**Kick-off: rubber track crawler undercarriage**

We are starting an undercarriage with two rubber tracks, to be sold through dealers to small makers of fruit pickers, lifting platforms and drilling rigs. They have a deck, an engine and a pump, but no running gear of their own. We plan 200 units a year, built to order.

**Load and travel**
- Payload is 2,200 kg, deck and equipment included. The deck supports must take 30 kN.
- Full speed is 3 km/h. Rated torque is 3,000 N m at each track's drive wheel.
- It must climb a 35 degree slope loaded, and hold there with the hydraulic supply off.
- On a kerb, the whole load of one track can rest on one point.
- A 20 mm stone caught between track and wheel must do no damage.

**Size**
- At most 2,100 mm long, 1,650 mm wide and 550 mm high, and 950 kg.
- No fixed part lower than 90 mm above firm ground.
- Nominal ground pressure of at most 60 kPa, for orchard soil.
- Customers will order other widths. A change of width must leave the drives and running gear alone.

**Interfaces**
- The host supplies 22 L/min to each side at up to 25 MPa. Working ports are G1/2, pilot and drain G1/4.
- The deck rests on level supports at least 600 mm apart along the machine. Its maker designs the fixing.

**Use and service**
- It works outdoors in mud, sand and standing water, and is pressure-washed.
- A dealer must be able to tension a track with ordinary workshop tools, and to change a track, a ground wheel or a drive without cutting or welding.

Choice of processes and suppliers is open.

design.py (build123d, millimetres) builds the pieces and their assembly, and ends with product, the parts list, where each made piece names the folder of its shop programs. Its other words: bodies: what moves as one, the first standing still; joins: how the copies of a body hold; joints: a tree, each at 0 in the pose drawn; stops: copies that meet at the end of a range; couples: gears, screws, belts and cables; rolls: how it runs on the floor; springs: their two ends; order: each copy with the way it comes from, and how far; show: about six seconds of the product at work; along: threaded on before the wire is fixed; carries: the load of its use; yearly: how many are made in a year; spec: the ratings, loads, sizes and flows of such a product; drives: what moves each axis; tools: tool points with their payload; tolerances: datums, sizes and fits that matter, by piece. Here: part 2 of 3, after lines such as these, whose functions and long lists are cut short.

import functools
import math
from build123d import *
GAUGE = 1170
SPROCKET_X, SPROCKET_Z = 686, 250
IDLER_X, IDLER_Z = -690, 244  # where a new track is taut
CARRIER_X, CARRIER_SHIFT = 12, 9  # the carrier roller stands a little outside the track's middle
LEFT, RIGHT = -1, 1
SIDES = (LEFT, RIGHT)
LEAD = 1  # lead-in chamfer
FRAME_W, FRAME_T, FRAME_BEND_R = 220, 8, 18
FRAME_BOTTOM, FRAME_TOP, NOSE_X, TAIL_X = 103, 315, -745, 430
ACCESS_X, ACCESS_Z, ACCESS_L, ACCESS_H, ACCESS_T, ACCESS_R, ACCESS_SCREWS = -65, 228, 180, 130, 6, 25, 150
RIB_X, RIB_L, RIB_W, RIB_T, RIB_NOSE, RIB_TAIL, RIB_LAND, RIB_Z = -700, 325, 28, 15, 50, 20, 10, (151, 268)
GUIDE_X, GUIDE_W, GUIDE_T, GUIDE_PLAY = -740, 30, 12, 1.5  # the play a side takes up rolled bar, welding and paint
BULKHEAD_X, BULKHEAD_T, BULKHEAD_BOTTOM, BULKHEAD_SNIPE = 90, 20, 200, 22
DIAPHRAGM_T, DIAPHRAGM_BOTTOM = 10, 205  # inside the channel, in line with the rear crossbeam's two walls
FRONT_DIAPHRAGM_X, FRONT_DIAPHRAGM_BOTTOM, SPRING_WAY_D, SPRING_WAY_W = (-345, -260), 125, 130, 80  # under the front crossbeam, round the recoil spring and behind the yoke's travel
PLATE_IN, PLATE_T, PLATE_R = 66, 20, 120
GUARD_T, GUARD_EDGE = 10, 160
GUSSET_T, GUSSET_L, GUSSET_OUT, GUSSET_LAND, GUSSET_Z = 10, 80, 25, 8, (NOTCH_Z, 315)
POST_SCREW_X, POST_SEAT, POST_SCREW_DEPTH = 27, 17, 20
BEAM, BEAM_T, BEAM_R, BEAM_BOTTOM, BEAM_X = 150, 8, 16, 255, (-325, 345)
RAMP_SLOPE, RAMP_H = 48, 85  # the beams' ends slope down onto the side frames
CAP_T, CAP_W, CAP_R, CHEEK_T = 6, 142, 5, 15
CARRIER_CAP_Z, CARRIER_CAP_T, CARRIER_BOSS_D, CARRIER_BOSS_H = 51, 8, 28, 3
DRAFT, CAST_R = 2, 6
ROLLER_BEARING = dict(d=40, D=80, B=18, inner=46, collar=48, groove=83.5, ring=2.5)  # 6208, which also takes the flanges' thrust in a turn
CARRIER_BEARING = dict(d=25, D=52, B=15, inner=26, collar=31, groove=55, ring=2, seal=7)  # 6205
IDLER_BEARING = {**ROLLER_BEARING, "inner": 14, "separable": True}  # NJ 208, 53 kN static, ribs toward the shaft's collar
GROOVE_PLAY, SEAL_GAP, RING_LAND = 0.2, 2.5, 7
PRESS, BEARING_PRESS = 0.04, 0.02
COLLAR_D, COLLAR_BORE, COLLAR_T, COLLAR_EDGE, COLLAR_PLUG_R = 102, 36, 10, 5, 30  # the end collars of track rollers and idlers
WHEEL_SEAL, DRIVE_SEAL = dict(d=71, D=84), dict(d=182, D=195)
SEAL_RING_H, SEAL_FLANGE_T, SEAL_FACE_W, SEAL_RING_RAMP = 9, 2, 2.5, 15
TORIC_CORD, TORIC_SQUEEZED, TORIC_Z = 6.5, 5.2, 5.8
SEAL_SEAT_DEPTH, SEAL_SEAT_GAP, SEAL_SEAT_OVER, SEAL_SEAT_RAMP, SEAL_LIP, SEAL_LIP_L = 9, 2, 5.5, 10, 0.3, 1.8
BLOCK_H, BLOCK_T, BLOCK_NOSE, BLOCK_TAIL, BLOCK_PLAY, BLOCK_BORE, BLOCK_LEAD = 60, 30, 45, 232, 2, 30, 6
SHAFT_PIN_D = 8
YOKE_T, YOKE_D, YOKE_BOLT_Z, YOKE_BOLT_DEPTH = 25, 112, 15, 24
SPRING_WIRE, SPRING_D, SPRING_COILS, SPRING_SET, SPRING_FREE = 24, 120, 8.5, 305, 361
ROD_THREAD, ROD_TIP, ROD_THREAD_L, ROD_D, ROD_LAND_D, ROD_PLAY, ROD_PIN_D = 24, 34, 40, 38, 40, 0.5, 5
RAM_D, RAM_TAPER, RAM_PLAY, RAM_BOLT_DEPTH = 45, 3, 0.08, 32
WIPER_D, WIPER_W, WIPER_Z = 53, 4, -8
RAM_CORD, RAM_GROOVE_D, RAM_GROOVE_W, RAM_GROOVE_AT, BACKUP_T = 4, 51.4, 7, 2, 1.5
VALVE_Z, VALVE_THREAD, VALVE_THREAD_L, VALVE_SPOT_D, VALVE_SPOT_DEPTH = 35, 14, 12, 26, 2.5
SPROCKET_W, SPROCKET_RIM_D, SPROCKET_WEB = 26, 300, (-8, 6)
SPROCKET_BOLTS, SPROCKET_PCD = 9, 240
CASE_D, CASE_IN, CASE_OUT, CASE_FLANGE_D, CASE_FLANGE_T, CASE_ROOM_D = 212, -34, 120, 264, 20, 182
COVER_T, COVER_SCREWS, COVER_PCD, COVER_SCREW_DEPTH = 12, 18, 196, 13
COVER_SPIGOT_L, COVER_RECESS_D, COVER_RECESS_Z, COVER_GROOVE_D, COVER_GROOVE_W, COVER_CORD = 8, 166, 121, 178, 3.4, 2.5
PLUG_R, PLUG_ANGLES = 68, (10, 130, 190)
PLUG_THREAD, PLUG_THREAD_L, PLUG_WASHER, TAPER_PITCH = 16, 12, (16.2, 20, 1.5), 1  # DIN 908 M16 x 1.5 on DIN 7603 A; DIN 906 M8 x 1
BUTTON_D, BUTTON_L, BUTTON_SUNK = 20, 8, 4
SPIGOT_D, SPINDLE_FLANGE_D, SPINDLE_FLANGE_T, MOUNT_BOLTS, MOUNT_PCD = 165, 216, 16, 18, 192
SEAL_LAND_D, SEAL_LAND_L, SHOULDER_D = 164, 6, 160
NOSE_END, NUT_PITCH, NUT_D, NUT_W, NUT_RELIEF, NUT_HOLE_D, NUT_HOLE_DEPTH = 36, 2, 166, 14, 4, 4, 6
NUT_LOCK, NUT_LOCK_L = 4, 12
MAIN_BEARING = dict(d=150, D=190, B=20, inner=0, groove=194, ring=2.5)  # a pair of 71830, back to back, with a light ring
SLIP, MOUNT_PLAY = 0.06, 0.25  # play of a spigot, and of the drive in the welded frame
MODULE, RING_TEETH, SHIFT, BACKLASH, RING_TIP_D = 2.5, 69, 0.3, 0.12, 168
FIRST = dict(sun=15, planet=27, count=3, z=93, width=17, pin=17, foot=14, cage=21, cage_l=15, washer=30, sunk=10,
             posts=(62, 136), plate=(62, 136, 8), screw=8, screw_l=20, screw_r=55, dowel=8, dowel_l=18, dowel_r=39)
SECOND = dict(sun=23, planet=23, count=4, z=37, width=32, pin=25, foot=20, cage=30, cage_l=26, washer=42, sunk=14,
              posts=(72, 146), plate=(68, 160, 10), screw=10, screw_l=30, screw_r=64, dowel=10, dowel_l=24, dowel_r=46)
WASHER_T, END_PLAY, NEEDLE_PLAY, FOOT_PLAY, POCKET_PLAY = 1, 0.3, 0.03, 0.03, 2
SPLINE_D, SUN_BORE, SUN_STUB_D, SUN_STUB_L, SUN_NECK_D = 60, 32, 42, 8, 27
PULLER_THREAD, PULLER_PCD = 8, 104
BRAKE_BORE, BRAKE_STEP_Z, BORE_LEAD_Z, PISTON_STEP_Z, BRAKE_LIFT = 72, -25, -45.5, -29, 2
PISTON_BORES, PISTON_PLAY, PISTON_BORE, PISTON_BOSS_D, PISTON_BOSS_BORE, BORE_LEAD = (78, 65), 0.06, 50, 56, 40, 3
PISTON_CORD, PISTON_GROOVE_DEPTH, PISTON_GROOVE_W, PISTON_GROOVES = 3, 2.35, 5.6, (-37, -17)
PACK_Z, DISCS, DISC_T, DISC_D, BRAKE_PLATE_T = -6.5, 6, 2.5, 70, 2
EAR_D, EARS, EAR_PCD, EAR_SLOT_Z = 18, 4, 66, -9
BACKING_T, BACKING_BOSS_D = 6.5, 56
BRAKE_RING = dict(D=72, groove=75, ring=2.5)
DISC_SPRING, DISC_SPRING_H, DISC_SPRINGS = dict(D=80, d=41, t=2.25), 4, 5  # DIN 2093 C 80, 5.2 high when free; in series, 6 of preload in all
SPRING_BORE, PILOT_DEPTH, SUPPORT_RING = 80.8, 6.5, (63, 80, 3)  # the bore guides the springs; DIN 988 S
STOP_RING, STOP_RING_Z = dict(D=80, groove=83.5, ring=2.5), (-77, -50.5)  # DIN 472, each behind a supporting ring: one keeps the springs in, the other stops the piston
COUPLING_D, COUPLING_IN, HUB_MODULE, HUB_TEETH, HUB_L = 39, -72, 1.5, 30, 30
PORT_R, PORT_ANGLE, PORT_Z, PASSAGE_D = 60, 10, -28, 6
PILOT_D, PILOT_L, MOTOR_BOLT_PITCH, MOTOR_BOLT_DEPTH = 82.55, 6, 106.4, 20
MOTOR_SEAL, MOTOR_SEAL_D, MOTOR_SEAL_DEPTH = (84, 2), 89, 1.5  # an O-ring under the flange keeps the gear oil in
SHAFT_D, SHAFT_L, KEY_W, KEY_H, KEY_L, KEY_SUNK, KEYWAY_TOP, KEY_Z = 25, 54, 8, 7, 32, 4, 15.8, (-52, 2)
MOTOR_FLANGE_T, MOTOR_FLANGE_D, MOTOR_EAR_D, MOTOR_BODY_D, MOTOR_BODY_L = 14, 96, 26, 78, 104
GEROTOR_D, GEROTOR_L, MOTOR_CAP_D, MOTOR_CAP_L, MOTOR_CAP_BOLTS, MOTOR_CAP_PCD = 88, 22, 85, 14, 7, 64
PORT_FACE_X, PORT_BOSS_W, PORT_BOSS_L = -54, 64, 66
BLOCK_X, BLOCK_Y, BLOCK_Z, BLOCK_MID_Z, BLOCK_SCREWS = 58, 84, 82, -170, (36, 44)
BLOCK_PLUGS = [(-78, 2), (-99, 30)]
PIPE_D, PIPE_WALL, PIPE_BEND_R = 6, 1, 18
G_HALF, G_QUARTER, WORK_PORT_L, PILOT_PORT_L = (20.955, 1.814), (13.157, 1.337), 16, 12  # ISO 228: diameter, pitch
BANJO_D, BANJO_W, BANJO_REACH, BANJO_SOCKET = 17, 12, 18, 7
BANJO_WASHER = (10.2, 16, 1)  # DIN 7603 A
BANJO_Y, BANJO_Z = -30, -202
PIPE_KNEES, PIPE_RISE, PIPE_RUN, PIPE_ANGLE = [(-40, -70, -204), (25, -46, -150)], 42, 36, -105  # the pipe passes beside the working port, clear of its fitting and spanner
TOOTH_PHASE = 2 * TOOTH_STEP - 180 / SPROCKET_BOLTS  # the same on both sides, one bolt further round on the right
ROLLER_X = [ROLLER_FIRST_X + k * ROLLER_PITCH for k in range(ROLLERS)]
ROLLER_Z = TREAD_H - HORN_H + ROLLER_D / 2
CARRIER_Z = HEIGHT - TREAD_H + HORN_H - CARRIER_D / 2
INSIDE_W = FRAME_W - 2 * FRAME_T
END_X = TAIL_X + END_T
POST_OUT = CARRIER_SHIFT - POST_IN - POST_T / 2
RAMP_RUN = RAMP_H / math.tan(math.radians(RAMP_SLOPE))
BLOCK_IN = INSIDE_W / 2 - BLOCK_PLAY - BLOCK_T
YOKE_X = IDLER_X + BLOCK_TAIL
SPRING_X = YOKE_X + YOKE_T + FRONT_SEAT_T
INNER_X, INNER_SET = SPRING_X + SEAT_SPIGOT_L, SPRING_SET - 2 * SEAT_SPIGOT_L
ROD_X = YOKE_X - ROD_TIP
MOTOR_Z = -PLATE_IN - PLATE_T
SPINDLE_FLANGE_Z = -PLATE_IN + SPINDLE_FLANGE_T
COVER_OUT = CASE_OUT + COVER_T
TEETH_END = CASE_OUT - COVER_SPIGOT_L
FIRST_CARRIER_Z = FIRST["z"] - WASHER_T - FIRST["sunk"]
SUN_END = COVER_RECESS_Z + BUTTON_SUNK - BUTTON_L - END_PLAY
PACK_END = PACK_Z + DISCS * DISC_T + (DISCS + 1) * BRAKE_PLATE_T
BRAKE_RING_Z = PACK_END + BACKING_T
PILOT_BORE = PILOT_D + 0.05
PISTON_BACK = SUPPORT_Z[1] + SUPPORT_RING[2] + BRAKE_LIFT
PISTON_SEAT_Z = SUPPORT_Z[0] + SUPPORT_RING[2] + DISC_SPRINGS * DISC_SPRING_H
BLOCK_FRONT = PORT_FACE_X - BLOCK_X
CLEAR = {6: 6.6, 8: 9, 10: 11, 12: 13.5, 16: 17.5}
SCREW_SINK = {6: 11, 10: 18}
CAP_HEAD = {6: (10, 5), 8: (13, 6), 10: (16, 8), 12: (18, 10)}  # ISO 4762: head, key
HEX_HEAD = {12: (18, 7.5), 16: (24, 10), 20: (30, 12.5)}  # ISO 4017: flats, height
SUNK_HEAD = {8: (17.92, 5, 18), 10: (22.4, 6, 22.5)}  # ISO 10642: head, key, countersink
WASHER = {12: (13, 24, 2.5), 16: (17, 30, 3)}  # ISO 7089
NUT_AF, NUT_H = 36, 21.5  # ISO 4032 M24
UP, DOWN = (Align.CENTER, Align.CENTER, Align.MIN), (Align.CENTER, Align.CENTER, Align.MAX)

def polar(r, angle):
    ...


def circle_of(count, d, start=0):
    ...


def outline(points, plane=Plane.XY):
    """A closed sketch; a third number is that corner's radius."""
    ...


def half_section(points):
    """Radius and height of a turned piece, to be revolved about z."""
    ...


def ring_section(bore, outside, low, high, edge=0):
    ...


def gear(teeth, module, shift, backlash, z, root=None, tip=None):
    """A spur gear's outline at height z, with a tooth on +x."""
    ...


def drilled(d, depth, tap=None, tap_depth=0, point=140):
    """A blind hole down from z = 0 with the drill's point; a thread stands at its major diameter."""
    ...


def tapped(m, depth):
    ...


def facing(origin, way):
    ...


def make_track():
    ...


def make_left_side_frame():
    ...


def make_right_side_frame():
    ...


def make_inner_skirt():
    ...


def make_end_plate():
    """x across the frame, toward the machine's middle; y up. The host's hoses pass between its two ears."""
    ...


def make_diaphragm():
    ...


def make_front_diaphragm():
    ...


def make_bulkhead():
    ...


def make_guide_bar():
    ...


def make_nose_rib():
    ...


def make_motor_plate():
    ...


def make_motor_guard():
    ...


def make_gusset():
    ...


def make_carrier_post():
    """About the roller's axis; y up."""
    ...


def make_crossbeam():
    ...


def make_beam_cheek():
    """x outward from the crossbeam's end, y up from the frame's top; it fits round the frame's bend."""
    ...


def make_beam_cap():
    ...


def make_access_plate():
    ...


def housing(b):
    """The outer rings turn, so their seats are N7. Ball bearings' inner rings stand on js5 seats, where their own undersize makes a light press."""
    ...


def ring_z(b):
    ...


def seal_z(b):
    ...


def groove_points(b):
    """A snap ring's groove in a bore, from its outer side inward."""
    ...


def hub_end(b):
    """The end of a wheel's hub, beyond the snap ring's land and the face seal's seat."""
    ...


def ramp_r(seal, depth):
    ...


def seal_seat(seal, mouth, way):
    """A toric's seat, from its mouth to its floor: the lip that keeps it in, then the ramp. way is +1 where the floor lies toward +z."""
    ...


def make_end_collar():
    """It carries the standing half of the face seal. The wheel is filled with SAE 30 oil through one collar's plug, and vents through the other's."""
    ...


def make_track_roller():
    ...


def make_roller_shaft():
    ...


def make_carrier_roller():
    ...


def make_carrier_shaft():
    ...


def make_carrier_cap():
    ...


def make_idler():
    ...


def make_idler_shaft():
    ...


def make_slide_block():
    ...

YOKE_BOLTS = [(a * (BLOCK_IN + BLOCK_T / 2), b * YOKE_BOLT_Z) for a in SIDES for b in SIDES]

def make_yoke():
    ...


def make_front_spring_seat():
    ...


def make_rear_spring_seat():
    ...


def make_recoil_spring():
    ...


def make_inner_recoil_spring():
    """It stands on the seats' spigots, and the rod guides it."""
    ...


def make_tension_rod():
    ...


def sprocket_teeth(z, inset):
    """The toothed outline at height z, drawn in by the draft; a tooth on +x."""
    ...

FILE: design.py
def sprocket_recess(floor, way):
    """The dish on one side of the web."""
    face = way * SPROCKET_W / 2
    return outline([(0, floor), (SPROCKET_RIM_D / 2 - 2 * abs(face - floor) / 3, floor, CAST_R / 2), (SPROCKET_RIM_D / 2, face), (0, face)], Plane.XZ)


SPROCKET_HOLES = circle_of(SPROCKET_BOLTS, SPROCKET_PCD, 90 - TOOTH_PHASE)


def sprocket_blank():
    """The toothed and dished wheel, as the sand gives it."""
    inset = SPROCKET_W / 2 * math.tan(math.radians(DRAFT))
    with BuildPart(mode=Mode.PRIVATE) as blank:
        loft([sprocket_teeth(-SPROCKET_W / 2, inset), sprocket_teeth(0, 0), sprocket_teeth(SPROCKET_W / 2, inset)], ruled=True)
        for floor, way in zip(SPROCKET_WEB, SIDES):
            revolve(sprocket_recess(floor, way), Axis.Z, mode=Mode.SUBTRACT)
    return blank.part


def make_sprocket():
    with BuildPart() as sprocket:
        add(sprocket_blank())
        revolve(half_section([(0, SPROCKET_WEB[0]), (CASE_D / 2 + LEAD, SPROCKET_WEB[0]), (CASE_D / 2, SPROCKET_WEB[0] + LEAD), (CASE_D / 2, SPROCKET_WEB[1]), (0, SPROCKET_WEB[1])]), Axis.Z, mode=Mode.SUBTRACT)
        with Locations(*SPROCKET_HOLES):
            Hole(CLEAR[12] / 2)
    return sprocket.part


def post_top(stage):
    return stage["z"] + stage["width"] + END_PLAY + WASHER_T


def ring_groove(ring, z, bore):
    """The groove of a snap ring that lies on z, from the top down."""
    high = z + ring["ring"] + GROOVE_PLAY
    return [(bore / 2, high), (ring["groove"] / 2, high), (ring["groove"] / 2, z), (bore / 2, z)]


def spindle_section():
    b, top, posts, (large, small) = MAIN_BEARING, post_top(SECOND), SECOND["posts"][1] / 2, [d / 2 for d in PISTON_BORES]
    relief, land = b["B"] - 1, SPINDLE_FLANGE_Z + SEAL_LAND_L
    return [(PILOT_BORE / 2, MOTOR_Z + MOTOR_SEAL_DEPTH, 0.8), (MOTOR_SEAL_D / 2, MOTOR_Z + MOTOR_SEAL_DEPTH), (MOTOR_SEAL_D / 2, MOTOR_Z),
            ((SPIGOT_D - MOUNT_PLAY) / 2, MOTOR_Z, 1.5), ((SPIGOT_D - MOUNT_PLAY) / 2, -PLATE_IN), (SPINDLE_FLANGE_D / 2, -PLATE_IN, LEAD), (SPINDLE_FLANGE_D / 2, SPINDLE_FLANGE_Z, LEAD),
            (SEAL_LAND_D / 2, SPINDLE_FLANGE_Z), (SEAL_LAND_D / 2, land, LEAD), (SHOULDER_D / 2, land), (SHOULDER_D / 2, -b["B"], LEAD), (b["d"] / 2, -b["B"]),
            (b["d"] / 2, relief), (b["d"] / 2 - 1.5, relief), (b["d"] / 2 - 1.5, relief + NUT_RELIEF), (b["d"] / 2, relief + NUT_RELIEF), (b["d"] / 2, NOSE_END + posts - b["d"] / 2),
            (posts, NOSE_END), (posts, top, LEAD), (BRAKE_BORE / 2, top, LEAD), *ring_groove(BRAKE_RING, BRAKE_RING_Z, BRAKE_BORE), (BRAKE_BORE / 2, EAR_SLOT_Z),
            (small, EAR_SLOT_Z, LEAD / 2), (small, BRAKE_STEP_Z + BORE_LEAD), (small + LEAD, BRAKE_STEP_Z), (large, BRAKE_STEP_Z), (large, BORE_LEAD_Z + BORE_LEAD), (SPRING_BORE / 2, BORE_LEAD_Z),
            *[p for z in STOP_RING_Z[::-1] for p in ring_groove(STOP_RING, z, SPRING_BORE)], (SPRING_BORE / 2, MOTOR_Z + PILOT_DEPTH + LEAD), (PILOT_BORE / 2, MOTOR_Z + PILOT_DEPTH)]


def orbit(stage):
    return MODULE * (stage["sun"] + stage["planet"]) / 2


def pin_places(stage):
    return circle_of(stage["count"], 2 * orbit(stage))


def post_places(stage, what):
    """Of the "screw" or the "dowel" in each post."""
    return circle_of(stage["count"], 2 * stage[f"{what}_r"], 180 / stage["count"])


def post_depth(stage, what):
    return stage[f"{what}_l"] - stage["plate"][2] + (3 if what == "screw" else 2)


def pocket_d(stage):
    return tip_d(stage["planet"], -SHIFT) + 2 * POCKET_PLAY


def carrier_cuts(stage):
    """The planets' pockets, and the holes in the posts that stay between them."""
    with BuildPart(mode=Mode.PRIVATE) as cuts:
        with Locations(*[(*p, stage["z"] - WASHER_T) for p in pin_places(stage)]):
            Cylinder(pocket_d(stage) / 2, 2 * stage["width"], align=UP)
        with Locations(*[(*p, post_top(stage)) for p in post_places(stage, "screw")]):
            add(tapped(stage["screw"], post_depth(stage, "screw")))
        with Locations(*[(*p, post_top(stage)) for p in post_places(stage, "dowel")]):
            add(drilled(stage["dowel"], post_depth(stage, "dowel")))
    return cuts.part


MOTOR_BOLTS = circle_of(2, MOTOR_BOLT_PITCH, 90)
EAR_PLACES = circle_of(EARS, EAR_PCD)
PORT = polar(PORT_R, PORT_ANGLE)
PORT_DEPTH, PORT_THREAD_L, CROSS_DEPTH, CROSS_THREAD_L = 16, 12, (SHOULDER_D - PISTON_BORES[0]) / 2 + 1, 12


def make_spindle():
    with BuildPart() as spindle:
        revolve(half_section(spindle_section()), Axis.Z)
        with PolarLocations(MOUNT_PCD / 2, MOUNT_BOLTS):
            Hole(10 / 2)
        add(carrier_cuts(SECOND), mode=Mode.SUBTRACT)
        with Locations(*[(*p, NOSE_END) for p in pin_places(SECOND)]):
            add(drilled(SECOND["foot"], SECOND["sunk"] + 1), mode=Mode.SUBTRACT)
        with Locations(*[(*p, NOSE_END) for p in EAR_PLACES]):
            Cylinder(EAR_D / 2, NOSE_END - EAR_SLOT_Z, align=DOWN, mode=Mode.SUBTRACT)
        with Locations(*[facing((*p, MOTOR_Z), (0, 0, -1)) for p in MOTOR_BOLTS]):
            add(tapped(12, MOTOR_BOLT_DEPTH), mode=Mode.SUBTRACT)
        with Locations(facing((*PORT, MOTOR_Z), (0, 0, -1))):  # brake port M10 x 1
            add(drilled(9, PORT_DEPTH, 10, PORT_THREAD_L, point=118), mode=Mode.SUBTRACT)
            add(drilled(PASSAGE_D, PORT_Z - MOTOR_Z, point=118), mode=Mode.SUBTRACT)
        with Locations(facing((*polar(SHOULDER_D / 2, PORT_ANGLE), PORT_Z), (*polar(1, PORT_ANGLE), 0))):  # cross drilling to the piston
            add(drilled(8 - TAPER_PITCH, CROSS_DEPTH, 8, CROSS_THREAD_L), mode=Mode.SUBTRACT)
    return spindle.part


def seal_housing_section():
    mouth, bore = CASE_IN - SEAL_SEAT_GAP, (SEAL_LAND_D - 2 * PRESS) / 2
    return [(bore, SPINDLE_FLANGE_Z, LEAD * 0.6), (CASE_D / 2, SPINDLE_FLANGE_Z, LEAD), (CASE_D / 2, mouth, LEAD), *seal_seat(DRIVE_SEAL, mouth, -1), (bore, mouth - SEAL_SEAT_DEPTH)]


def make_seal_housing():
    """Pressed onto the spindle with sealant, against its flange; it carries the standing half of the face seal."""
    with BuildPart() as ring:
        revolve(half_section(seal_housing_section()), Axis.Z)
    return ring.part


def gear_case_section():
    b, r, seat = MAIN_BEARING, (CASE_D - SLIP) / 2, SPROCKET_WEB[0]
    return [(housing(b) / 2, CASE_IN + SEAL_SEAT_DEPTH, LEAD / 2), *seal_seat(DRIVE_SEAL, CASE_IN, 1)[::-1], (r, CASE_IN, LEAD),
            (r, seat - CASE_FLANGE_T), (CASE_FLANGE_D / 2, seat - CASE_FLANGE_T, LEAD), (CASE_FLANGE_D / 2, seat, LEAD), (r, seat), (r, CASE_OUT, LEAD),
            (CASE_ROOM_D / 2, CASE_OUT, LEAD), (CASE_ROOM_D / 2, TEETH_END), (RING_TIP_D / 2, TEETH_END), (RING_TIP_D / 2, NOSE_END), (CASE_ROOM_D / 2, NOSE_END), (CASE_ROOM_D / 2, b["B"]), (housing(b) / 2, b["B"]),
            *[(x, -z) for x, z in reversed(groove_points(b))]]


RING_SPACES = dict(teeth=RING_TEETH, module=MODULE, shift=-SHIFT, backlash=-BACKLASH, root=RING_TIP_D / 2 - 0.2, tip=MODULE * (RING_TEETH / 2 + 1.25 - SHIFT))
COVER_HOLES = circle_of(COVER_SCREWS, COVER_PCD, 90)
CASE_HOLES = circle_of(SPROCKET_BOLTS, SPROCKET_PCD, 90)


def make_gear_case():
    """The ring gear: it turns, and carries the sprocket."""
    with BuildPart() as case:
        revolve(half_section(gear_case_section()), Axis.Z)
        extrude(gear(z=NOSE_END, **RING_SPACES), TEETH_END - NOSE_END, dir=(0, 0, 1), mode=Mode.SUBTRACT)
        with Locations(*CASE_HOLES):
            Hole(12 / 2)
        with Locations(*[(*p, CASE_OUT) for p in COVER_HOLES]):
            add(tapped(6, COVER_SCREW_DEPTH), mode=Mode.SUBTRACT)
    return case.part


COVER_GROOVE_Z = TEETH_END + 2.5
COVER_SINK = 6.5
JACK_HOLES = circle_of(2, COVER_PCD)
PLUGS = [polar(PLUG_R, angle) for angle in PLUG_ANGLES]


def gear_cover_section():
    r, low, high = (CASE_ROOM_D - SLIP) / 2, COVER_GROOVE_Z, COVER_GROOVE_Z + COVER_GROOVE_W
    return [(0, COVER_RECESS_Z + BUTTON_SUNK), (BUTTON_D / 2, COVER_RECESS_Z + BUTTON_SUNK), (BUTTON_D / 2, COVER_RECESS_Z, LEAD / 2), (COVER_RECESS_D / 2, COVER_RECESS_Z), (COVER_RECESS_D / 2, TEETH_END + 0.5, LEAD / 2),
            (r, TEETH_END + 0.5, LEAD / 2), (r, low), (COVER_GROOVE_D / 2, low), (COVER_GROOVE_D / 2, high), (r, high), (r, CASE_OUT), (CASE_D / 2 - 0.5, CASE_OUT, LEAD / 2), (CASE_D / 2 - 0.5, COVER_OUT, LEAD), (0, COVER_OUT)]


def make_gear_cover():
    with BuildPart() as cover:
        revolve(half_section(gear_cover_section()), Axis.Z)
        with Locations(*[(*p, COVER_OUT) for p in COVER_HOLES]):
            CounterBoreHole(CLEAR[6] / 2, SCREW_SINK[6] / 2, COVER_SINK, COVER_T)
        with Locations(*[(*p, COVER_OUT) for p in JACK_HOLES]):
            Hole(5 / 2, COVER_T)
        with Locations(*[(*p, COVER_OUT) for p in PLUGS]):
            Hole(PLUG_THREAD / 2, COVER_T)
    return cover.part


def thrust_button_section():
    return ring_section(0, BUTTON_D + 1.5 * PRESS, 0, BUTTON_L, LEAD * 0.6)


def make_thrust_button():
    with BuildPart() as button:
        revolve(half_section(thrust_button_section()), Axis.Z)
    return button.part


def ring_nut_section():
    return ring_section(MAIN_BEARING["d"], NUT_D, 0, NUT_W, LEAD / 2)


NUT_HOLES = circle_of(4, (MAIN_BEARING["d"] + NUT_D) / 2 + 1, 45)
NUT_LOCKS = circle_of(2, (MAIN_BEARING["d"] + NUT_D) / 2)


def make_ring_nut():
    """M150 x 2, with holes for a pin spanner. Two set screws bear on the bearing's inner ring and jam the thread."""
    with BuildPart() as nut:
        revolve(half_section(ring_nut_section()), Axis.Z)
        with Locations(*[(*p, NUT_W) for p in NUT_HOLES]):
            add(drilled(NUT_HOLE_D, NUT_HOLE_DEPTH), mode=Mode.SUBTRACT)
        with Locations(*NUT_LOCKS):
            Hole(NUT_LOCK / 2)
    return nut.part


def tip_d(teeth, shift, module=MODULE):
    return module * (teeth + 2 + 2 * shift)


def toothed(teeth, shift, low, high, module=MODULE):
    """The gaps that the hob cuts out of a blank between two heights."""
    with BuildPart(mode=Mode.PRIVATE) as gaps:
        with Locations((0, 0, low)):
            Cylinder(tip_d(teeth, shift, module) / 2 + 1, high - low, align=UP)
        extrude(gear(teeth, module, shift, BACKLASH, low, tip=tip_d(teeth, shift, module) / 2 + 0.1), high - low, dir=(0, 0, 1), mode=Mode.SUBTRACT)
    return gaps.part


def planet_section(stage):
    return ring_section(stage["cage"], tip_d(stage["planet"], -SHIFT), 0, stage["width"], LEAD / 2)


def planet(stage):
    with BuildPart() as wheel:
        revolve(half_section(planet_section(stage)), Axis.Z)
        add(toothed(stage["planet"], -SHIFT, 0, stage["width"]), mode=Mode.SUBTRACT)
    return wheel.part


def make_first_planet():
    return planet(FIRST)


def make_second_planet():
    return planet(SECOND)


def planet_pin_section(stage):
    """From the planet's lower face. Its head end is pressed into the plate; its foot slips into the carrier, so that plate and pins lift off together. Both shoulders keep it in."""
    r, slip, tight = (stage["pin"] - NEEDLE_PLAY) / 2, (stage["foot"] - FOOT_PLAY) / 2, (stage["foot"] + PRESS) / 2
    foot, low, high = -WASHER_T - stage["sunk"] + LEAD / 2, END_PLAY / 2 - WASHER_T, post_top(stage) - stage["z"]
    head = high + stage["plate"][2] - LEAD / 2
    return [(0, foot), (slip, foot, LEAD * 0.6), (slip, low), (r, low, LEAD * 0.3), (r, high, LEAD * 0.3), (tight, high), (tight, head, LEAD * 0.6), (0, head)]


def make_first_planet_pin():
    with BuildPart() as pin:
        revolve(half_section(planet_pin_section(FIRST)), Axis.Z)
    return pin.part


def make_second_planet_pin():
    with BuildPart() as pin:
        revolve(half_section(planet_pin_section(SECOND)), Axis.Z)
    return pin.part


def carrier_plate(stage, pullers=()):
    (bore, outside, t), m = stage["plate"], stage["screw"]
    with BuildPart() as plate:
        with BuildSketch():
            Circle(outside / 2)
            Circle(bore / 2, mode=Mode.SUBTRACT)
        extrude(amount=t)
        with Locations(*pin_places(stage)):
            Hole(stage["foot"] / 2)
        with Locations(*post_places(stage, "dowel")):
            Hole(stage["dowel"] / 2)
        with Locations(*[(*p, t) for p in post_places(stage, "screw")]):
            CounterSinkHole(CLEAR[m] / 2, SUNK_HEAD[m][2] / 2, counter_sink_angle=90)
        for p in pullers:
            with Locations(p):
                Hole(PULLER_THREAD / 2)
    return plate.part


PULLER_HOLES = circle_of(2, PULLER_PCD, 90 / SECOND["count"])


def make_first_carrier_plate():
    return carrier_plate(FIRST)


def make_second_carrier_plate():
    """A puller in its two threads draws it off with the pins, which frees the planets, the ring nut and the brake."""
    return carrier_plate(SECOND, PULLER_HOLES)


SPLINE_SPACES = dict(teeth=SECOND["sun"], module=MODULE, shift=SHIFT, backlash=0, root=MODULE * (SECOND["sun"] / 2 - 1 + SHIFT), tip=SPLINE_D / 2)


def planet_carrier_section():
    (inside, outside), floor, top = [d / 2 for d in FIRST["posts"]], FIRST["z"] - WASHER_T, post_top(FIRST)
    return [(SPLINE_SPACES["root"], FIRST_CARRIER_Z, LEAD / 2), (outside, FIRST_CARRIER_Z, LEAD / 2), (outside, top, LEAD / 2), (inside, top, LEAD / 2), (inside, floor), (SPLINE_SPACES["root"], floor)]


def make_planet_carrier():
    with BuildPart() as carrier:
        revolve(half_section(planet_carrier_section()), Axis.Z)
        extrude(gear(z=FIRST_CARRIER_Z, **{**SPLINE_SPACES, "root": SPLINE_SPACES["root"] - 0.2}), FIRST["sunk"], dir=(0, 0, 1), mode=Mode.SUBTRACT)
        add(carrier_cuts(FIRST), mode=Mode.SUBTRACT)
        with Locations(*[(*p, FIRST["z"]) for p in pin_places(FIRST)]):
            Hole(FIRST["foot"] / 2)
    return carrier.part


SUN_Z, SUN_TOP = SECOND["z"], FIRST["z"] - WASHER_T


def second_sun_section():
    """Its outer end is turned down, and is pressed into the first carrier as a spline."""
    r, stub, spline = tip_d(SECOND["sun"], SHIFT) / 2, (SUN_STUB_D - 0.1) / 2, (SPLINE_D + PRESS) / 2
    return [(SUN_BORE / 2, SUN_Z - SUN_STUB_L, LEAD / 2), (stub, SUN_Z - SUN_STUB_L, LEAD), (stub, SUN_Z), (r, SUN_Z, LEAD / 2), (r, FIRST_CARRIER_Z), (spline, FIRST_CARRIER_Z), (spline, SUN_TOP, LEAD / 2), (SUN_BORE / 2, SUN_TOP, LEAD / 2)]


def make_second_sun():
    with BuildPart() as sun:
        revolve(half_section(second_sun_section()), Axis.Z)
        add(toothed(SECOND["sun"], SHIFT, SUN_Z, SUN_TOP), mode=Mode.SUBTRACT)
    return sun.part


SUN_SHAFT_IN, SUN_SEAT_END, PINION_Z, PINION_TOP = MOTOR_Z + SHAFT_L + END_PLAY, PACK_END + 2, FIRST["z"] - 0.5, FIRST["z"] + FIRST["width"] + 1


def sun_shaft_section():
    r, shaft = tip_d(FIRST["sun"], SHIFT) / 2, (SHAFT_D - 0.04) / 2
    return [(0, SUN_SHAFT_IN), (shaft, SUN_SHAFT_IN, LEAD), (shaft, SUN_SEAT_END), (SUN_NECK_D / 2, SUN_SEAT_END + 3), (SUN_NECK_D / 2, PINION_Z), (r, PINION_Z, LEAD / 2), (r, PINION_TOP, LEAD / 2), (BUTTON_D / 2 - 1, PINION_TOP), (BUTTON_D / 2 - 1, SUN_END, LEAD), (0, SUN_END)]


def key_seat(z):
    with BuildSketch(Plane.YZ.offset(SHAFT_D / 2 - KEY_SUNK)) as seat:
        with Locations((0, z)):
            SlotOverall(KEY_L, KEY_W, rotation=90)
    return seat.sketch


def make_sun_shaft():
    with BuildPart() as shaft:
        revolve(half_section(sun_shaft_section()), Axis.Z)
        add(toothed(FIRST["sun"], SHIFT, PINION_Z, PINION_TOP), mode=Mode.SUBTRACT)
        extrude(key_seat(KEY_Z[1]), KEY_H, mode=Mode.SUBTRACT)
    return shaft.part


COUPLING_OUT = PACK_END - 0.5


def coupling_section():
    r = tip_d(HUB_TEETH, 0, HUB_MODULE) / 2
    return [(SHAFT_D / 2, COUPLING_IN, LEAD), (COUPLING_D / 2, COUPLING_IN, LEAD), (COUPLING_D / 2, COUPLING_OUT - HUB_L), (r, COUPLING_OUT - HUB_L, LEAD / 2), (r, COUPLING_OUT, LEAD), (SHAFT_D / 2, COUPLING_OUT, LEAD)]


def make_brake_coupling():
    """Keyed to the motor and to the sun shaft; the friction discs slide on its splines."""
    with BuildPart() as coupling:
        revolve(half_section(coupling_section()), Axis.Z)
        add(toothed(HUB_TEETH, 0, COUPLING_OUT - HUB_L, COUPLING_OUT, HUB_MODULE), mode=Mode.SUBTRACT)
        with Locations((KEYWAY_TOP / 2, 0, COUPLING_IN)):
            Box(KEYWAY_TOP, KEY_W, COUPLING_OUT - COUPLING_IN, align=UP, mode=Mode.SUBTRACT)
    return coupling.part


PISTON_R = [(d - PISTON_PLAY) / 2 for d in PISTON_BORES]


def brake_piston_section():
    """The disc springs press on the boss at its back. Its shoulder stops on a supporting ring and a snap ring in the spindle before they are flat. Each groove takes an O-ring and a back-up ring."""
    head, skirt = [[(r, z - PISTON_GROOVE_W / 2), (r - PISTON_GROOVE_DEPTH, z - PISTON_GROOVE_W / 2), (r - PISTON_GROOVE_DEPTH, z + PISTON_GROOVE_W / 2), (r, z + PISTON_GROOVE_W / 2)] for r, z in zip(PISTON_R, PISTON_GROOVES)]
    return [(PISTON_BOSS_BORE / 2, PISTON_SEAT_Z, LEAD * 0.3), (PISTON_BOSS_D / 2, PISTON_SEAT_Z, LEAD / 2), (PISTON_BOSS_D / 2, PISTON_BACK), (PISTON_R[0], PISTON_BACK, LEAD * 0.3), *head,
            (PISTON_R[0], PISTON_STEP_Z, LEAD), (PISTON_R[1], PISTON_STEP_Z), *skirt, (PISTON_R[1], PACK_Z, LEAD), (PISTON_BORE / 2, PACK_Z, LEAD / 2),
            (PISTON_BORE / 2, PISTON_GROOVES[0]), (PISTON_BOSS_BORE / 2, PISTON_GROOVES[0], LEAD)]


def make_brake_piston():
    with BuildPart() as piston:
        revolve(half_section(brake_piston_section()), Axis.Z)
    return piston.part


def make_brake_plate():
    with BuildPart() as plate:
        with BuildSketch():
            Circle(BRAKE_BORE / 2 - 0.3)
            with Locations(*EAR_PLACES):
                Circle(EAR_D / 2 - 0.3)
            Circle(PISTON_BORE / 2, mode=Mode.SUBTRACT)
        extrude(amount=BRAKE_PLATE_T)
    return plate.part


def backing_plate_section():
    """It takes the brake's thrust, and bears the second sun."""
    r, top = (BRAKE_BORE - SLIP) / 2, SUN_Z - END_PLAY
    return [(SUN_STUB_D / 2, PACK_END, LEAD / 2), (r, PACK_END, LEAD), (r, BRAKE_RING_Z), (BACKING_BOSS_D / 2, BRAKE_RING_Z), (BACKING_BOSS_D / 2, top, LEAD / 2), (SUN_STUB_D / 2, top, LEAD)]


def make_backing_plate():
    with BuildPart() as plate:
        revolve(half_section(backing_plate_section()), Axis.Z)
    return plate.part


BANJO_PLACES = [Plane((BLOCK_FRONT, BANJO_Y, BANJO_Z), x_dir=(0, -1, 0), z_dir=(-1, 0, 0)).location, Plane((*PORT, MOTOR_Z), x_dir=(*polar(1, PIPE_ANGLE), 0), z_dir=(0, 0, -1)).location]


def pipe_corners():
    along = lambda k, reach: tuple((BANJO_PLACES[k] * Pos(reach, 0, BANJO_W / 2)).position)
    return [along(0, BANJO_REACH - BANJO_SOCKET), along(0, PIPE_RISE), *PIPE_KNEES, along(1, PIPE_RUN), along(1, BANJO_REACH - BANJO_SOCKET)]


def make_brake_pipe():
    with BuildPart() as pipe:
        with BuildLine() as path:
            FilletPolyline(*pipe_corners(), radius=PIPE_BEND_R)
        with BuildSketch(Plane(pipe_corners()[0], z_dir=(0, -1, 0))):
            Circle(PIPE_D / 2)
            Circle(PIPE_D / 2 - PIPE_WALL, mode=Mode.SUBTRACT)
        sweep(path=path.wire())
    return pipe.part


# ================================================================ bought units
def socket(af, depth):
    """A hexagon socket down from z = 0."""
    with BuildPart(mode=Mode.PRIVATE) as key:
        with BuildSketch():
            RegularPolygon(af / 2, 6, major_radius=False)
        extrude(amount=-depth)
    return key.part


def hexagon(af, height):
    """A hexagon up from z = 0, with its corners turned off."""
    with BuildPart(mode=Mode.PRIVATE) as head:
        with BuildSketch():
            RegularPolygon(af / 2, 6, major_radius=False)
        extrude(amount=height)
        revolve(half_section([(0, 0), (af * 0.6, 0), (af * 0.6, height - af * 0.06), (af * 0.49, height), (0, height)]), Axis.Z, mode=Mode.INTERSECT)
    return head.part


MOTOR_BACK = MOTOR_Z - MOTOR_BODY_L - GEROTOR_L - MOTOR_CAP_L
BLOCK_HOLES = [(a * BLOCK_SCREWS[0] / 2, BLOCK_MID_Z + b * BLOCK_SCREWS[1] / 2) for a in SIDES for b in SIDES]
SHAFT_COLLAR_D, SHAFT_INSIDE_L, BLOCK_SCREW_DEPTH = 30, 60, 14


def make_motor_housing():
    gerotor = MOTOR_Z - MOTOR_BODY_L
    with BuildPart() as motor:
        with BuildSketch(Plane.XY.offset(MOTOR_Z)):
            with BuildLine():
                lean = math.degrees(math.asin((MOTOR_FLANGE_D - MOTOR_EAR_D) / MOTOR_BOLT_PITCH))
                for way in SIDES:
                    ear = [Vector(0, way * MOTOR_BOLT_PITCH / 2) + Vector(polar(way * MOTOR_EAR_D / 2, a)) for a in (lean, 90, 180 - lean)]
                    ThreePointArc(*ear)
                    ThreePointArc(*[polar(way * MOTOR_FLANGE_D / 2, a) for a in (-lean, 0, lean)])
                    Line(polar(way * MOTOR_FLANGE_D / 2, lean), ear[0])
                    Line(polar(way * MOTOR_FLANGE_D / 2, 180 - lean), ear[2])
            make_face()
            with Locations(*MOTOR_BOLTS):
                Circle(CLEAR[12] / 2, mode=Mode.SUBTRACT)
        extrude(amount=-MOTOR_FLANGE_T)
        revolve(half_section([(0, MOTOR_Z + PILOT_L), (PILOT_D / 2, MOTOR_Z + PILOT_L, LEAD / 2), (PILOT_D / 2, MOTOR_Z - MOTOR_FLANGE_T), (MOTOR_BODY_D / 2, MOTOR_Z - MOTOR_FLANGE_T - 4), (MOTOR_BODY_D / 2, gerotor + 16),
                              (GEROTOR_D / 2, gerotor + 8), (GEROTOR_D / 2, gerotor + 0.5), (GEROTOR_D / 2 - 0.5, gerotor), (GEROTOR_D / 2, gerotor - 0.5), (GEROTOR_D / 2, gerotor - GEROTOR_L, LEAD), (MOTOR_CAP_D / 2, gerotor - GEROTOR_L),
                              (MOTOR_CAP_D / 2, MOTOR_BACK, 2), (19, MOTOR_BACK), (18, MOTOR_BACK - 4), (8.5, MOTOR_BACK - 4), (8.5, MOTOR_BACK - 9, LEAD), (0, MOTOR_BACK - 9)]), Axis.Z)
        with BuildSketch(Plane.YZ.offset(PORT_FACE_X)):
            with Locations((0, BLOCK_MID_Z)):
                RectangleRounded(PORT_BOSS_W, PORT_BOSS_L, 6)
        extrude(amount=-PORT_FACE_X - SHAFT_COLLAR_D / 2 - 2)
        with Locations(*[facing((*p, MOTOR_BACK), (0, 0, -1)) for p in circle_of(MOTOR_CAP_BOLTS, MOTOR_CAP_PCD)]):
            add(hexagon(13, 6))
        with Locations(facing((0, 0, MOTOR_BACK - 9), (0, 0, -1))):  # case drain G1/4, plugged
            add(socket(6, 5), mode=Mode.SUBTRACT)
        with Locations(*[facing((PORT_FACE_X, *p), (-1, 0, 0)) for p in BLOCK_HOLES]):
            Hole(8 / 2, BLOCK_SCREW_DEPTH + 2)
        with Locations((0, 0, MOTOR_Z + PILOT_L)):
            Cylinder(SHAFT_COLLAR_D / 2 + 0.03, SHAFT_INSIDE_L + PILOT_L + 0.1, align=DOWN, mode=Mode.SUBTRACT)
    return motor.part


def make_motor_shaft():
    collar = COUPLING_IN - END_PLAY
    with BuildPart() as shaft:
        revolve(half_section([(0, MOTOR_Z - SHAFT_INSIDE_L), (SHAFT_COLLAR_D / 2, MOTOR_Z - SHAFT_INSIDE_L), (SHAFT_COLLAR_D / 2, collar), (SHAFT_D / 2 - 0.01, collar), (SHAFT_D / 2 - 0.01, MOTOR_Z + SHAFT_L, LEAD), (0, MOTOR_Z + SHAFT_L)]), Axis.Z)
        extrude(key_seat(KEY_Z[0]), KEY_H, mode=Mode.SUBTRACT)
    return shaft.part


def make_key():
    with BuildPart() as key:
        extrude(key_seat(0), KEY_H)
    return key.part

def make_valve_block():
    middle, face = PORT_FACE_X - BLOCK_X / 2, BLOCK_MID_Z - BLOCK_Z / 2
    with BuildPart() as block:
        with Locations((middle, 0, BLOCK_MID_Z)):
            Box(BLOCK_X, BLOCK_Y, BLOCK_Z)
        chamfer(block.edges(), LEAD)
        with Locations(*[facing((*p, face), (0, 0, -1)) for p in BLOCK_PLUGS]):
            Cylinder(7, 4, align=UP)
        with Locations(*[facing((*p, face - 4), (0, 0, -1)) for p in BLOCK_PLUGS]):
            add(socket(5, 4), mode=Mode.SUBTRACT)
        with Locations(*[facing((middle, way * BLOCK_Y / 2, BLOCK_MID_Z), (0, way, 0)) for way in SIDES]):  # working ports G1/2
            CounterBoreHole(G_HALF[0] / 2, 29 / 2, 1, WORK_PORT_L)
        with Locations(facing((BLOCK_FRONT, 0, BLOCK_MID_Z), (-1, 0, 0))):  # speed pilot G1/4
            Hole(G_QUARTER[0] / 2, PILOT_PORT_L)
        with Locations(*[facing((BLOCK_FRONT, *p), (-1, 0, 0)) for p in BLOCK_HOLES]):
            Hole(CLEAR[8] / 2, BLOCK_X)
        with Locations(BANJO_PLACES[0]):
            Hole(10 / 2, PORT_THREAD_L)
    return block.part


def make_banjo():
    with BuildPart() as eye:
        revolve(half_section(ring_section(BANJO_WASHER[0], BANJO_D, BANJO_WASHER[2], BANJO_W - BANJO_WASHER[2], LEAD / 2)), Axis.Z)
        with Locations(facing((BANJO_REACH, 0, BANJO_W / 2), (1, 0, 0))):
            Cylinder(PIPE_D / 2 + 1.5, BANJO_REACH - 6, align=DOWN)
            CounterBoreHole(PIPE_D / 2 - PIPE_WALL, PIPE_D / 2 + 0.04, BANJO_SOCKET, BANJO_REACH)
    return eye.part


def make_banjo_bolt():
    with BuildPart() as bolt:
        add(hexagon(14, 6))
        revolve(half_section([(0, 0), (5, 0), (5, -BANJO_W - 8, LEAD / 2), (2.5, -BANJO_W - 8), (2.5, -3), (0, -3)]), Axis.Z)
        with Locations(facing((0, 0, -BANJO_W / 2), (1, 0, 0))):
            Hole(1.5)
    return bolt.part


def bearing_ring(b, outer):
    """One ring of a bearing; the balls or rollers are drawn with the outer one."""
    split, depth = (b["d"] + 0.32 * (b["D"] - b["d"])) / 2, (b["D"] - b["d"]) / 2
    lip = b["D"] / 2 - 0.28 * depth
    with BuildPart() as ring:
        if outer:
            revolve(half_section([(split + 0.05, 0.6), (lip, 0.6), (lip, 0), (b["D"] / 2, 0, LEAD), (b["D"] / 2, b["B"], LEAD), (lip, b["B"]), (lip, b["B"] - 0.6), (split + 0.05, b["B"] - 0.6)]), Axis.Z)
        else:
            revolve(half_section([(b["d"] / 2, 0, LEAD), (split, 0), (split, b["B"]), (b["d"] / 2, b["B"], LEAD)]), Axis.Z)
    return ring.part


def snap_ring(b):
    """DIN 472, as it sits in its groove."""
    width = min(b["D"] * 0.08, 7.5)
    with BuildPart() as ring:
        with BuildSketch():
            Circle(b["groove"] / 2)
            Circle(b["groove"] / 2 - width, mode=Mode.SUBTRACT)
            with Locations((0, b["groove"] / 2)):
                Rectangle(b["D"] / 4, b["D"] / 3, mode=Mode.SUBTRACT)
        extrude(amount=b["ring"])
    return ring.part


def lip_seal(b):
    """DIN 3760 A; the lip looks toward -z."""
    r, out, w = b["d"] / 2, b["D"] / 2, b["seal"]
    with BuildPart() as seal:
        revolve(half_section([(out, 0, LEAD / 2), (out, w), (r + 2, w), (r, 2.5), (r, 1.5), (r + 3, 1), (r + 4, w - 2), (out - 2, w - 2), (out - 2, 0)]), Axis.Z)
    return seal.part


def seal_ring(seal):
    """One metal ring of a face seal, with its lapped face on z = 0."""
    r, bore = seal["D"] / 2, seal["d"] / 2
    ramp = [(ramp_r(seal, TORIC_Z - SEAL_SEAT_GAP / 2) - TORIC_SQUEEZED + (TORIC_Z - z) * math.tan(math.radians(SEAL_RING_RAMP)), z) for z in (SEAL_FLANGE_T, SEAL_RING_H)]
    with BuildPart() as ring:
        revolve(half_section([(bore, LEAD / 2), (r - SEAL_FACE_W, 0), (r, 0), (r, SEAL_FLANGE_T), *ramp, (bore, SEAL_RING_H)]), Axis.Z)
    return ring.part


def toric(seal):
    """Drawn round; the two ramps squeeze it by a fifth."""
    with BuildPart() as ring:
        with Locations((0, 0, TORIC_Z)):
            Torus(ramp_r(seal, TORIC_Z - SEAL_SEAT_GAP / 2) - TORIC_SQUEEZED / 2, TORIC_CORD / 2)
    return ring.part


def make_ram_wiper():
    r, out = RAM_D / 2 - 0.3, WIPER_D / 2
    with BuildPart() as wiper:
        revolve(half_section([(r, 0), (out, 0), (out, WIPER_W), (r + 1.5, WIPER_W), (r, 1)]), Axis.Z)
    return wiper.part


def plain_ring(bore, outside, width):
    with BuildPart() as ring:
        revolve(half_section(ring_section(bore, outside, 0, width)), Axis.Z)
    return ring.part


def backup_ring(bore, outside):
    with BuildPart() as ring:
        revolve(half_section(ring_section(bore, outside, 0, BACKUP_T)), Axis.Z, 358)
    return ring.part


def o_ring(bore, cord):
    with BuildPart() as ring:
        Torus((bore + cord) / 2, cord / 2)
    return ring.part


def make_friction_disc():
    with BuildPart() as disc:
        Cylinder(DISC_D / 2, DISC_T, align=UP)
        extrude(gear(HUB_TEETH, HUB_MODULE, 0, -BACKLASH, 0, HUB_MODULE * (HUB_TEETH / 2 - 0.8), HUB_MODULE * (HUB_TEETH / 2 + 1.2)), DISC_T, dir=(0, 0, 1), mode=Mode.SUBTRACT)
    return disc.part


def make_disc_spring():
    """As fitted: 1.2 lower than free, 5.1 kN; 5.9 kN lifted, and 4.5 kN on a pack that has worn by 1.2."""
    big, small, t = DISC_SPRING["D"] / 2, DISC_SPRING["d"] / 2, DISC_SPRING["t"]
    with BuildPart() as spring:
        revolve(half_section([(big, 0), (big, t), (small + 1, DISC_SPRING_H), (small, DISC_SPRING_H), (small, DISC_SPRING_H - t), (big - 1, 0)]), Axis.Z)
    return spring.part


def cap_screw(m, length):
    with BuildPart() as screw:
        revolve(half_section([(0, -length), (m / 2, -length, 0.6), (m / 2, 0), (CAP_HEAD[m][0] / 2, 0), (CAP_HEAD[m][0] / 2, m, m / 10), (0, m)]), Axis.Z)
        with Locations((0, 0, m)):
            add(socket(CAP_HEAD[m][1], 0.55 * m), mode=Mode.SUBTRACT)
    return screw.part


def hex_bolt(m, length):
    with BuildPart() as bolt:
        add(hexagon(*HEX_HEAD[m]))
        revolve(half_section([(0, -length), (m / 2, -length, 0.6), (m / 2, 0), (0, 0)]), Axis.Z)
    return bolt.part


def sunk_screw(m, length):
    head, key, _ = SUNK_HEAD[m]
    with BuildPart() as screw:
        revolve(half_section([(0, -length), (m / 2, -length, 0.6), (m / 2, (m - head) / 2), (head / 2, 0), (0, 0)]), Axis.Z)
        add(socket(key, 0.44 * m), mode=Mode.SUBTRACT)
    return screw.part


def dowel(d, length):
    with BuildPart() as pin:
        revolve(half_section(ring_section(0, d, 0, length, d / 10)), Axis.Z)
    return pin.part


def thread_plug(m, length):
    """A taper plug or a set screw."""
    with BuildPart() as plug:
        revolve(half_section([(0, -length), (m / 2, -length, 0.6), (m / 2, 0), (0, 0)]), Axis.Z)
        add(socket(m / 2, m / 2), mode=Mode.SUBTRACT)
    return plug.part


def make_oil_plug():
    with BuildPart() as plug:
        revolve(half_section([(0, -PLUG_THREAD_L), (PLUG_THREAD / 2, -PLUG_THREAD_L, 0.6), (PLUG_THREAD / 2, 0), (10.5, 0), (10.5, 3, LEAD / 2), (0, 3)]), Axis.Z)
        with Locations((0, 0, 3)):
            add(socket(8, 7.5), mode=Mode.SUBTRACT)
    return plug.part


def make_rod_nut():
    with BuildPart() as nut:
        add(hexagon(NUT_AF, NUT_H))
        Hole(ROD_THREAD / 2)
    return nut.part


def make_grease_valve():
    with BuildPart() as valve:
        add(hexagon(22, 26))
        revolve(half_section([(0, -VALVE_THREAD_L), (VALVE_THREAD / 2, -VALVE_THREAD_L, 0.6), (VALVE_THREAD / 2, 0), (5, 0), (5, 31), (2.5, 33), (2.5, 36), (3.3, 37), (3.3, 39), (2, 41), (0, 41)]), Axis.Z)
        with Locations((0, 0, 35)):
            Cylinder(2, 35 + VALVE_THREAD_L, align=DOWN, mode=Mode.SUBTRACT)
    return valve.part


def spring_pin(d, length):
    with BuildPart() as pin:
        revolve(half_section([(0.3 * d, -length / 2), (d / 2, -length / 2, d / 10), (d / 2, length / 2, d / 10), (0.3 * d, length / 2)]), Axis.Z)
    return pin.part


# ================================================================ places
def on_side(side, x=0, out=0, z=0):
    return Pos(x, side * (GAUGE / 2 + out), z)


def axle(side, x, z):
    """z points outward."""
    return on_side(side, x, 0, z) * Rot(-90 * side, 0, 0)


def upright(side, x, out, z):
    """For a plate that lies along the frame: y up."""
    return on_side(side, x, out, z) * Rot(90, 0, 0)


def lengthwise(side, x):
    """On the tensioner's axis: z to the rear, x outward."""
    return on_side(side, x, 0, IDLER_Z) * Plane((0, 0, 0), x_dir=(0, side, 0), z_dir=(1, 0, 0)).location


def pair(z):
    return [Pos(0, 0, z), Rot(180, 0, 0) * Pos(0, 0, z)]


def planet_places(stage):
    return [Pos(*polar(orbit(stage), a), stage["z"]) * Rot(0, 0, a + 180 + (180 + a * stage["sun"]) / stage["planet"]) for a in [k * 360 / stage["count"] for k in range(stage["count"])]]


def planet_washers(stage):
    return [place * Pos(0, 0, z) for place in planet_places(stage) for z in (-WASHER_T, stage["width"] + END_PLAY)]


def sunk(m):
    """From the face to the top of a countersunk screw."""
    return Pos(0, 0, (SUNK_HEAD[m][0] - SUNK_HEAD[m][2]) / 2)


def on_plate(stage, what):
    return [Pos(*p, post_top(stage) + stage["plate"][2]) for p in post_places(stage, what)]


def seal_faces(side, x, z, b):
    """The lapped faces at a wheel's outer and inner end: z away from the wheel, x downward."""
    return [on_side(side, x, way * (hub_end(b) + SEAL_SEAT_GAP / 2), z) * Plane((0, 0, 0), x_dir=(0, 0, -1), z_dir=(0, way * side, 0)).location for way in (1, -1)]


FLIP = Rot(180, 0, 0)
DRIVES = [axle(side, SPROCKET_X, SPROCKET_Z) for side in SIDES]
IDLERS = [axle(side, IDLER_X, IDLER_Z) for side in SIDES]
CARRIERS = [axle(side, CARRIER_X, CARRIER_Z) * Pos(0, 0, CARRIER_SHIFT) for side in SIDES]
BOTTOM = [axle(side, x, ROLLER_Z) for side in SIDES for x in ROLLER_X]
WHEEL_ENDS = [face for side in SIDES for wheel in [*[(x, ROLLER_Z, ROLLER_BEARING) for x in ROLLER_X], (IDLER_X, IDLER_Z, IDLER_BEARING)] for face in seal_faces(side, *wheel)]
DRIVE_FACES = [at * Pos(0, 0, CASE_IN - SEAL_SEAT_GAP / 2) for at in DRIVES]

if __name__ == "__main__":
    once = functools.cache(lambda make, *sizes: make(*sizes))
    rings = lambda b: (bearing_ring(b, False), bearing_ring(b, True), snap_ring(b))
    roller_inner, roller_outer, roller_ring = rings(ROLLER_BEARING)
    carrier_inner, carrier_outer, carrier_ring = rings(CARRIER_BEARING)
    idler_inner, idler_outer, idler_ring = rings(IDLER_BEARING)
    main_inner, main_outer, main_ring = rings(MAIN_BEARING)
    carrier_seal = lip_seal(CARRIER_BEARING)
    brake_ring, stop_ring = snap_ring(BRAKE_RING), snap_ring(STOP_RING)
    wheel_seal, wheel_toric, drive_toric = seal_ring(WHEEL_SEAL), toric(WHEEL_SEAL), toric(DRIVE_SEAL)
    drive_seat, drive_runner = seal_ring(DRIVE_SEAL), seal_ring(DRIVE_SEAL)
    cage = lambda stage: Pos(0, 0, (stage["width"] - stage["cage_l"]) / 2)
    assembly = Compound(children=[
        on_side(LEFT) * make_left_side_frame(),  # Left side frame-1
        on_side(RIGHT) * make_right_side_frame(),  # Right side frame-1
        *[upright(s, 0, (FRAME_T - FRAME_W) / 2, 0) * once(make_inner_skirt) for s in SIDES],  # Inner skirt
        *[on_side(s, TAIL_X if s == LEFT else END_X) * Plane((0, 0, 0), x_dir=(0, -s, 0), z_dir=(-s, 0, 0)).location * once(make_end_plate) for s in SIDES],  # End plate
        *[on_side(s, BULKHEAD_X, 0, IDLER_Z) * Plane.YZ.location * once(make_bulkhead) for s in SIDES],  # Bulkhead
        *[on_side(s, BEAM_X[1] + x, 0, IDLER_Z) * Plane.YZ.location * once(make_diaphragm) for s in SIDES for x in (-BEAM / 2, BEAM / 2 - DIAPHRAGM_T)],  # Diaphragm
        *[on_side(s, x, 0, IDLER_Z) * Plane.YZ.location * once(make_front_diaphragm) for s in SIDES for x in FRONT_DIAPHRAGM_X],  # Front diaphragm
        *[on_side(s, GUIDE_X, a * (INSIDE_W - GUIDE_W) / 2, IDLER_Z + b * ((BLOCK_H + GUIDE_T) / 2 + GUIDE_PLAY)) * once(make_guide_bar) for s in SIDES for a in SIDES for b in SIDES],  # Guide bar
        *[on_side(s, RIB_X, FRAME_W / 2, z + RIB_T / 2) * Rot(90 - 90 * s, 0, 0) * once(make_nose_rib) for s in SIDES for z in RIB_Z],  # Nose rib
        *[upright(s, SPROCKET_X, -PLATE_IN - PLATE_T / 2, SPROCKET_Z) * once(make_motor_plate) for s in SIDES],  # Motor plate
        *[upright(s, SPROCKET_X, -(PLATE_IN + GUARD_EDGE) / 2, SPROCKET_Z) * once(make_motor_guard) for s in SIDES],  # Motor guard
        *[on_side(s, END_X, 0, z + GUSSET_T / 2) * Rot(90 + 90 * s, 0, 0) * once(make_gusset) for s in SIDES for z in GUSSET_Z],  # Gusset
        *[upright(s, CARRIER_X, POST_OUT, CARRIER_Z) * once(make_carrier_post) for s in SIDES],  # Carrier post
        *[Pos(x, 0, BEAM_BOTTOM + BEAM / 2) * once(make_crossbeam) for x in BEAM_X],  # Crossbeam
        *[on_side(s, x + a * (BEAM - CHEEK_T) / 2, -FRAME_W / 2, FRAME_TOP) * Rot(0, 0, 90 * s) * Rot(90, 0, 0) * once(make_beam_cheek) for s in SIDES for x in BEAM_X for a in SIDES],  # Beam cheek
        *[on_side(s, x, RAMP_RUN - FRAME_W / 2, FRAME_TOP) * Rot(0, 0, 90 + 90 * s) * Rot(RAMP_SLOPE, 0, 0) * once(make_beam_cap) for s in SIDES for x in BEAM_X],  # Beam cap
        *[axle(s, ACCESS_X, ACCESS_Z) * Pos(0, 0, FRAME_W / 2) * once(make_access_plate) for s in SIDES],  # Access plate
        *[axle(s, ACCESS_X + a * ACCESS_SCREWS / 2, ACCESS_Z) * Pos(0, 0, FRAME_W / 2 + ACCESS_T) * sunk(8) * once(sunk_screw, 8, 16) for s in SIDES for a in SIDES],  # Access screw
        *[on_side(s) * once(make_track) for s in SIDES],  # Rubber track

        *[at * once(make_track_roller) for at in BOTTOM],  # Track roller
        *[at * once(make_roller_shaft) for at in BOTTOM],  # Roller shaft
        *[at * end * roller_inner for at in BOTTOM for end in pair(ROLLER_BEARING["inner"])],  # Roller bearing inner ring
        *[at * end * roller_outer for at in BOTTOM for end in pair(ROLLER_BEARING["inner"])],  # Roller bearing outer ring
        *[at * end * roller_ring for at in BOTTOM for end in pair(ring_z(ROLLER_BEARING))],  # Roller snap ring
        *[at * end * once(plain_ring, *WASHER[16]) for at in BOTTOM for end in pair(FRAME_W / 2)],  # Roller washer
        *[at * end * once(hex_bolt, 16, 40) for at in BOTTOM for end in pair(FRAME_W / 2 + WASHER[16][2])],  # Roller bolt with thread lock
        *[at * Pos(0, 0, SEAL_SEAT_GAP / 2) * once(make_end_collar) for at in WHEEL_ENDS],  # End collar
        *[at * Pos(COLLAR_PLUG_R, 0, SEAL_SEAT_GAP / 2 + SEAL_SEAT_DEPTH + COLLAR_T) * once(thread_plug, 8, 8) for at in WHEEL_ENDS],  # Collar oil plug
        *[at * half * wheel_seal for at in WHEEL_ENDS for half in pair(0)],  # Wheel face seal ring
        *[at * half * wheel_toric for at in WHEEL_ENDS for half in pair(0)],  # Wheel face seal toric

        *[at * once(make_carrier_roller) for at in CARRIERS],  # Carrier roller
        *[at * once(make_carrier_shaft) for at in CARRIERS],  # Carrier shaft
        *[at * end * carrier_inner for at in CARRIERS for end in pair(CARRIER_BEARING["inner"])],  # Carrier bearing inner ring
        *[at * end * carrier_outer for at in CARRIERS for end in pair(CARRIER_BEARING["inner"])],  # Carrier bearing outer ring
        *[at * end * carrier_ring for at in CARRIERS for end in pair(ring_z(CARRIER_BEARING))],  # Carrier snap ring
        *[at * FLIP * Pos(0, 0, seal_z(CARRIER_BEARING)) * carrier_seal for at in CARRIERS],  # Carrier lip seal
        *[at * Pos(0, 0, CARRIER_CAP_Z) * once(make_carrier_cap) for at in CARRIERS],  # Carrier cap
        *[at * Pos(0, 0, CARRIER_CAP_Z + CARRIER_CAP_T + CARRIER_BOSS_H) * once(thread_plug, 8, 8) for at in CARRIERS],  # Carrier plug
        *[on_side(s, CARRIER_X + POST_SCREW_X, POST_OUT, CARRIER_Z + POST_SEAT) * once(cap_screw, 10, 35) for s in SIDES],  # Clamp screw

        *[at * once(make_idler) for at in IDLERS],  # Idler
        *[at * once(make_idler_shaft) for at in IDLERS],  # Idler shaft
        *[at * end * idler_inner for at in IDLERS for end in pair(IDLER_BEARING["inner"])],  # Idler bearing inner ring
        *[at * end * idler_outer for at in IDLERS for end in pair(IDLER_BEARING["inner"])],  # Idler bearing outer ring
        *[at * end * idler_ring for at in IDLERS for end in pair(ring_z(IDLER_BEARING))],  # Idler snap ring
        *[at * end * once(make_slide_block) for at in IDLERS for end in pair(BLOCK_IN + BLOCK_T / 2)],  # Slide block
        *[at * end * Rot(90, 0, 0) * once(spring_pin, SHAFT_PIN_D, 55) for at in IDLERS for end in pair(BLOCK_IN + BLOCK_T / 2)],  # Idler spring pin
        *[lengthwise(s, YOKE_X) * once(make_yoke) for s in SIDES],  # Yoke
        *[lengthwise(s, YOKE_X + YOKE_T) * Pos(*p) * once(cap_screw, 12, 45) for s in SIDES for p in YOKE_BOLTS],  # Yoke screw
        *[lengthwise(s, SPRING_X) * once(make_front_spring_seat) for s in SIDES],  # Front spring seat
        *[lengthwise(s, SPRING_X) * once(make_recoil_spring) for s in SIDES],  # Recoil spring
        *[lengthwise(s, INNER_X) * once(make_inner_recoil_spring) for s in SIDES],  # Inner recoil spring
        *[lengthwise(s, SPRING_X + SPRING_SET) * FLIP * once(make_rear_spring_seat) for s in SIDES],  # Rear spring seat
        *[lengthwise(s, ROD_X) * once(make_tension_rod) for s in SIDES],  # Tension rod
        *[lengthwise(s, YOKE_X) * FLIP * once(make_rod_nut) for s in SIDES],  # Rod nut
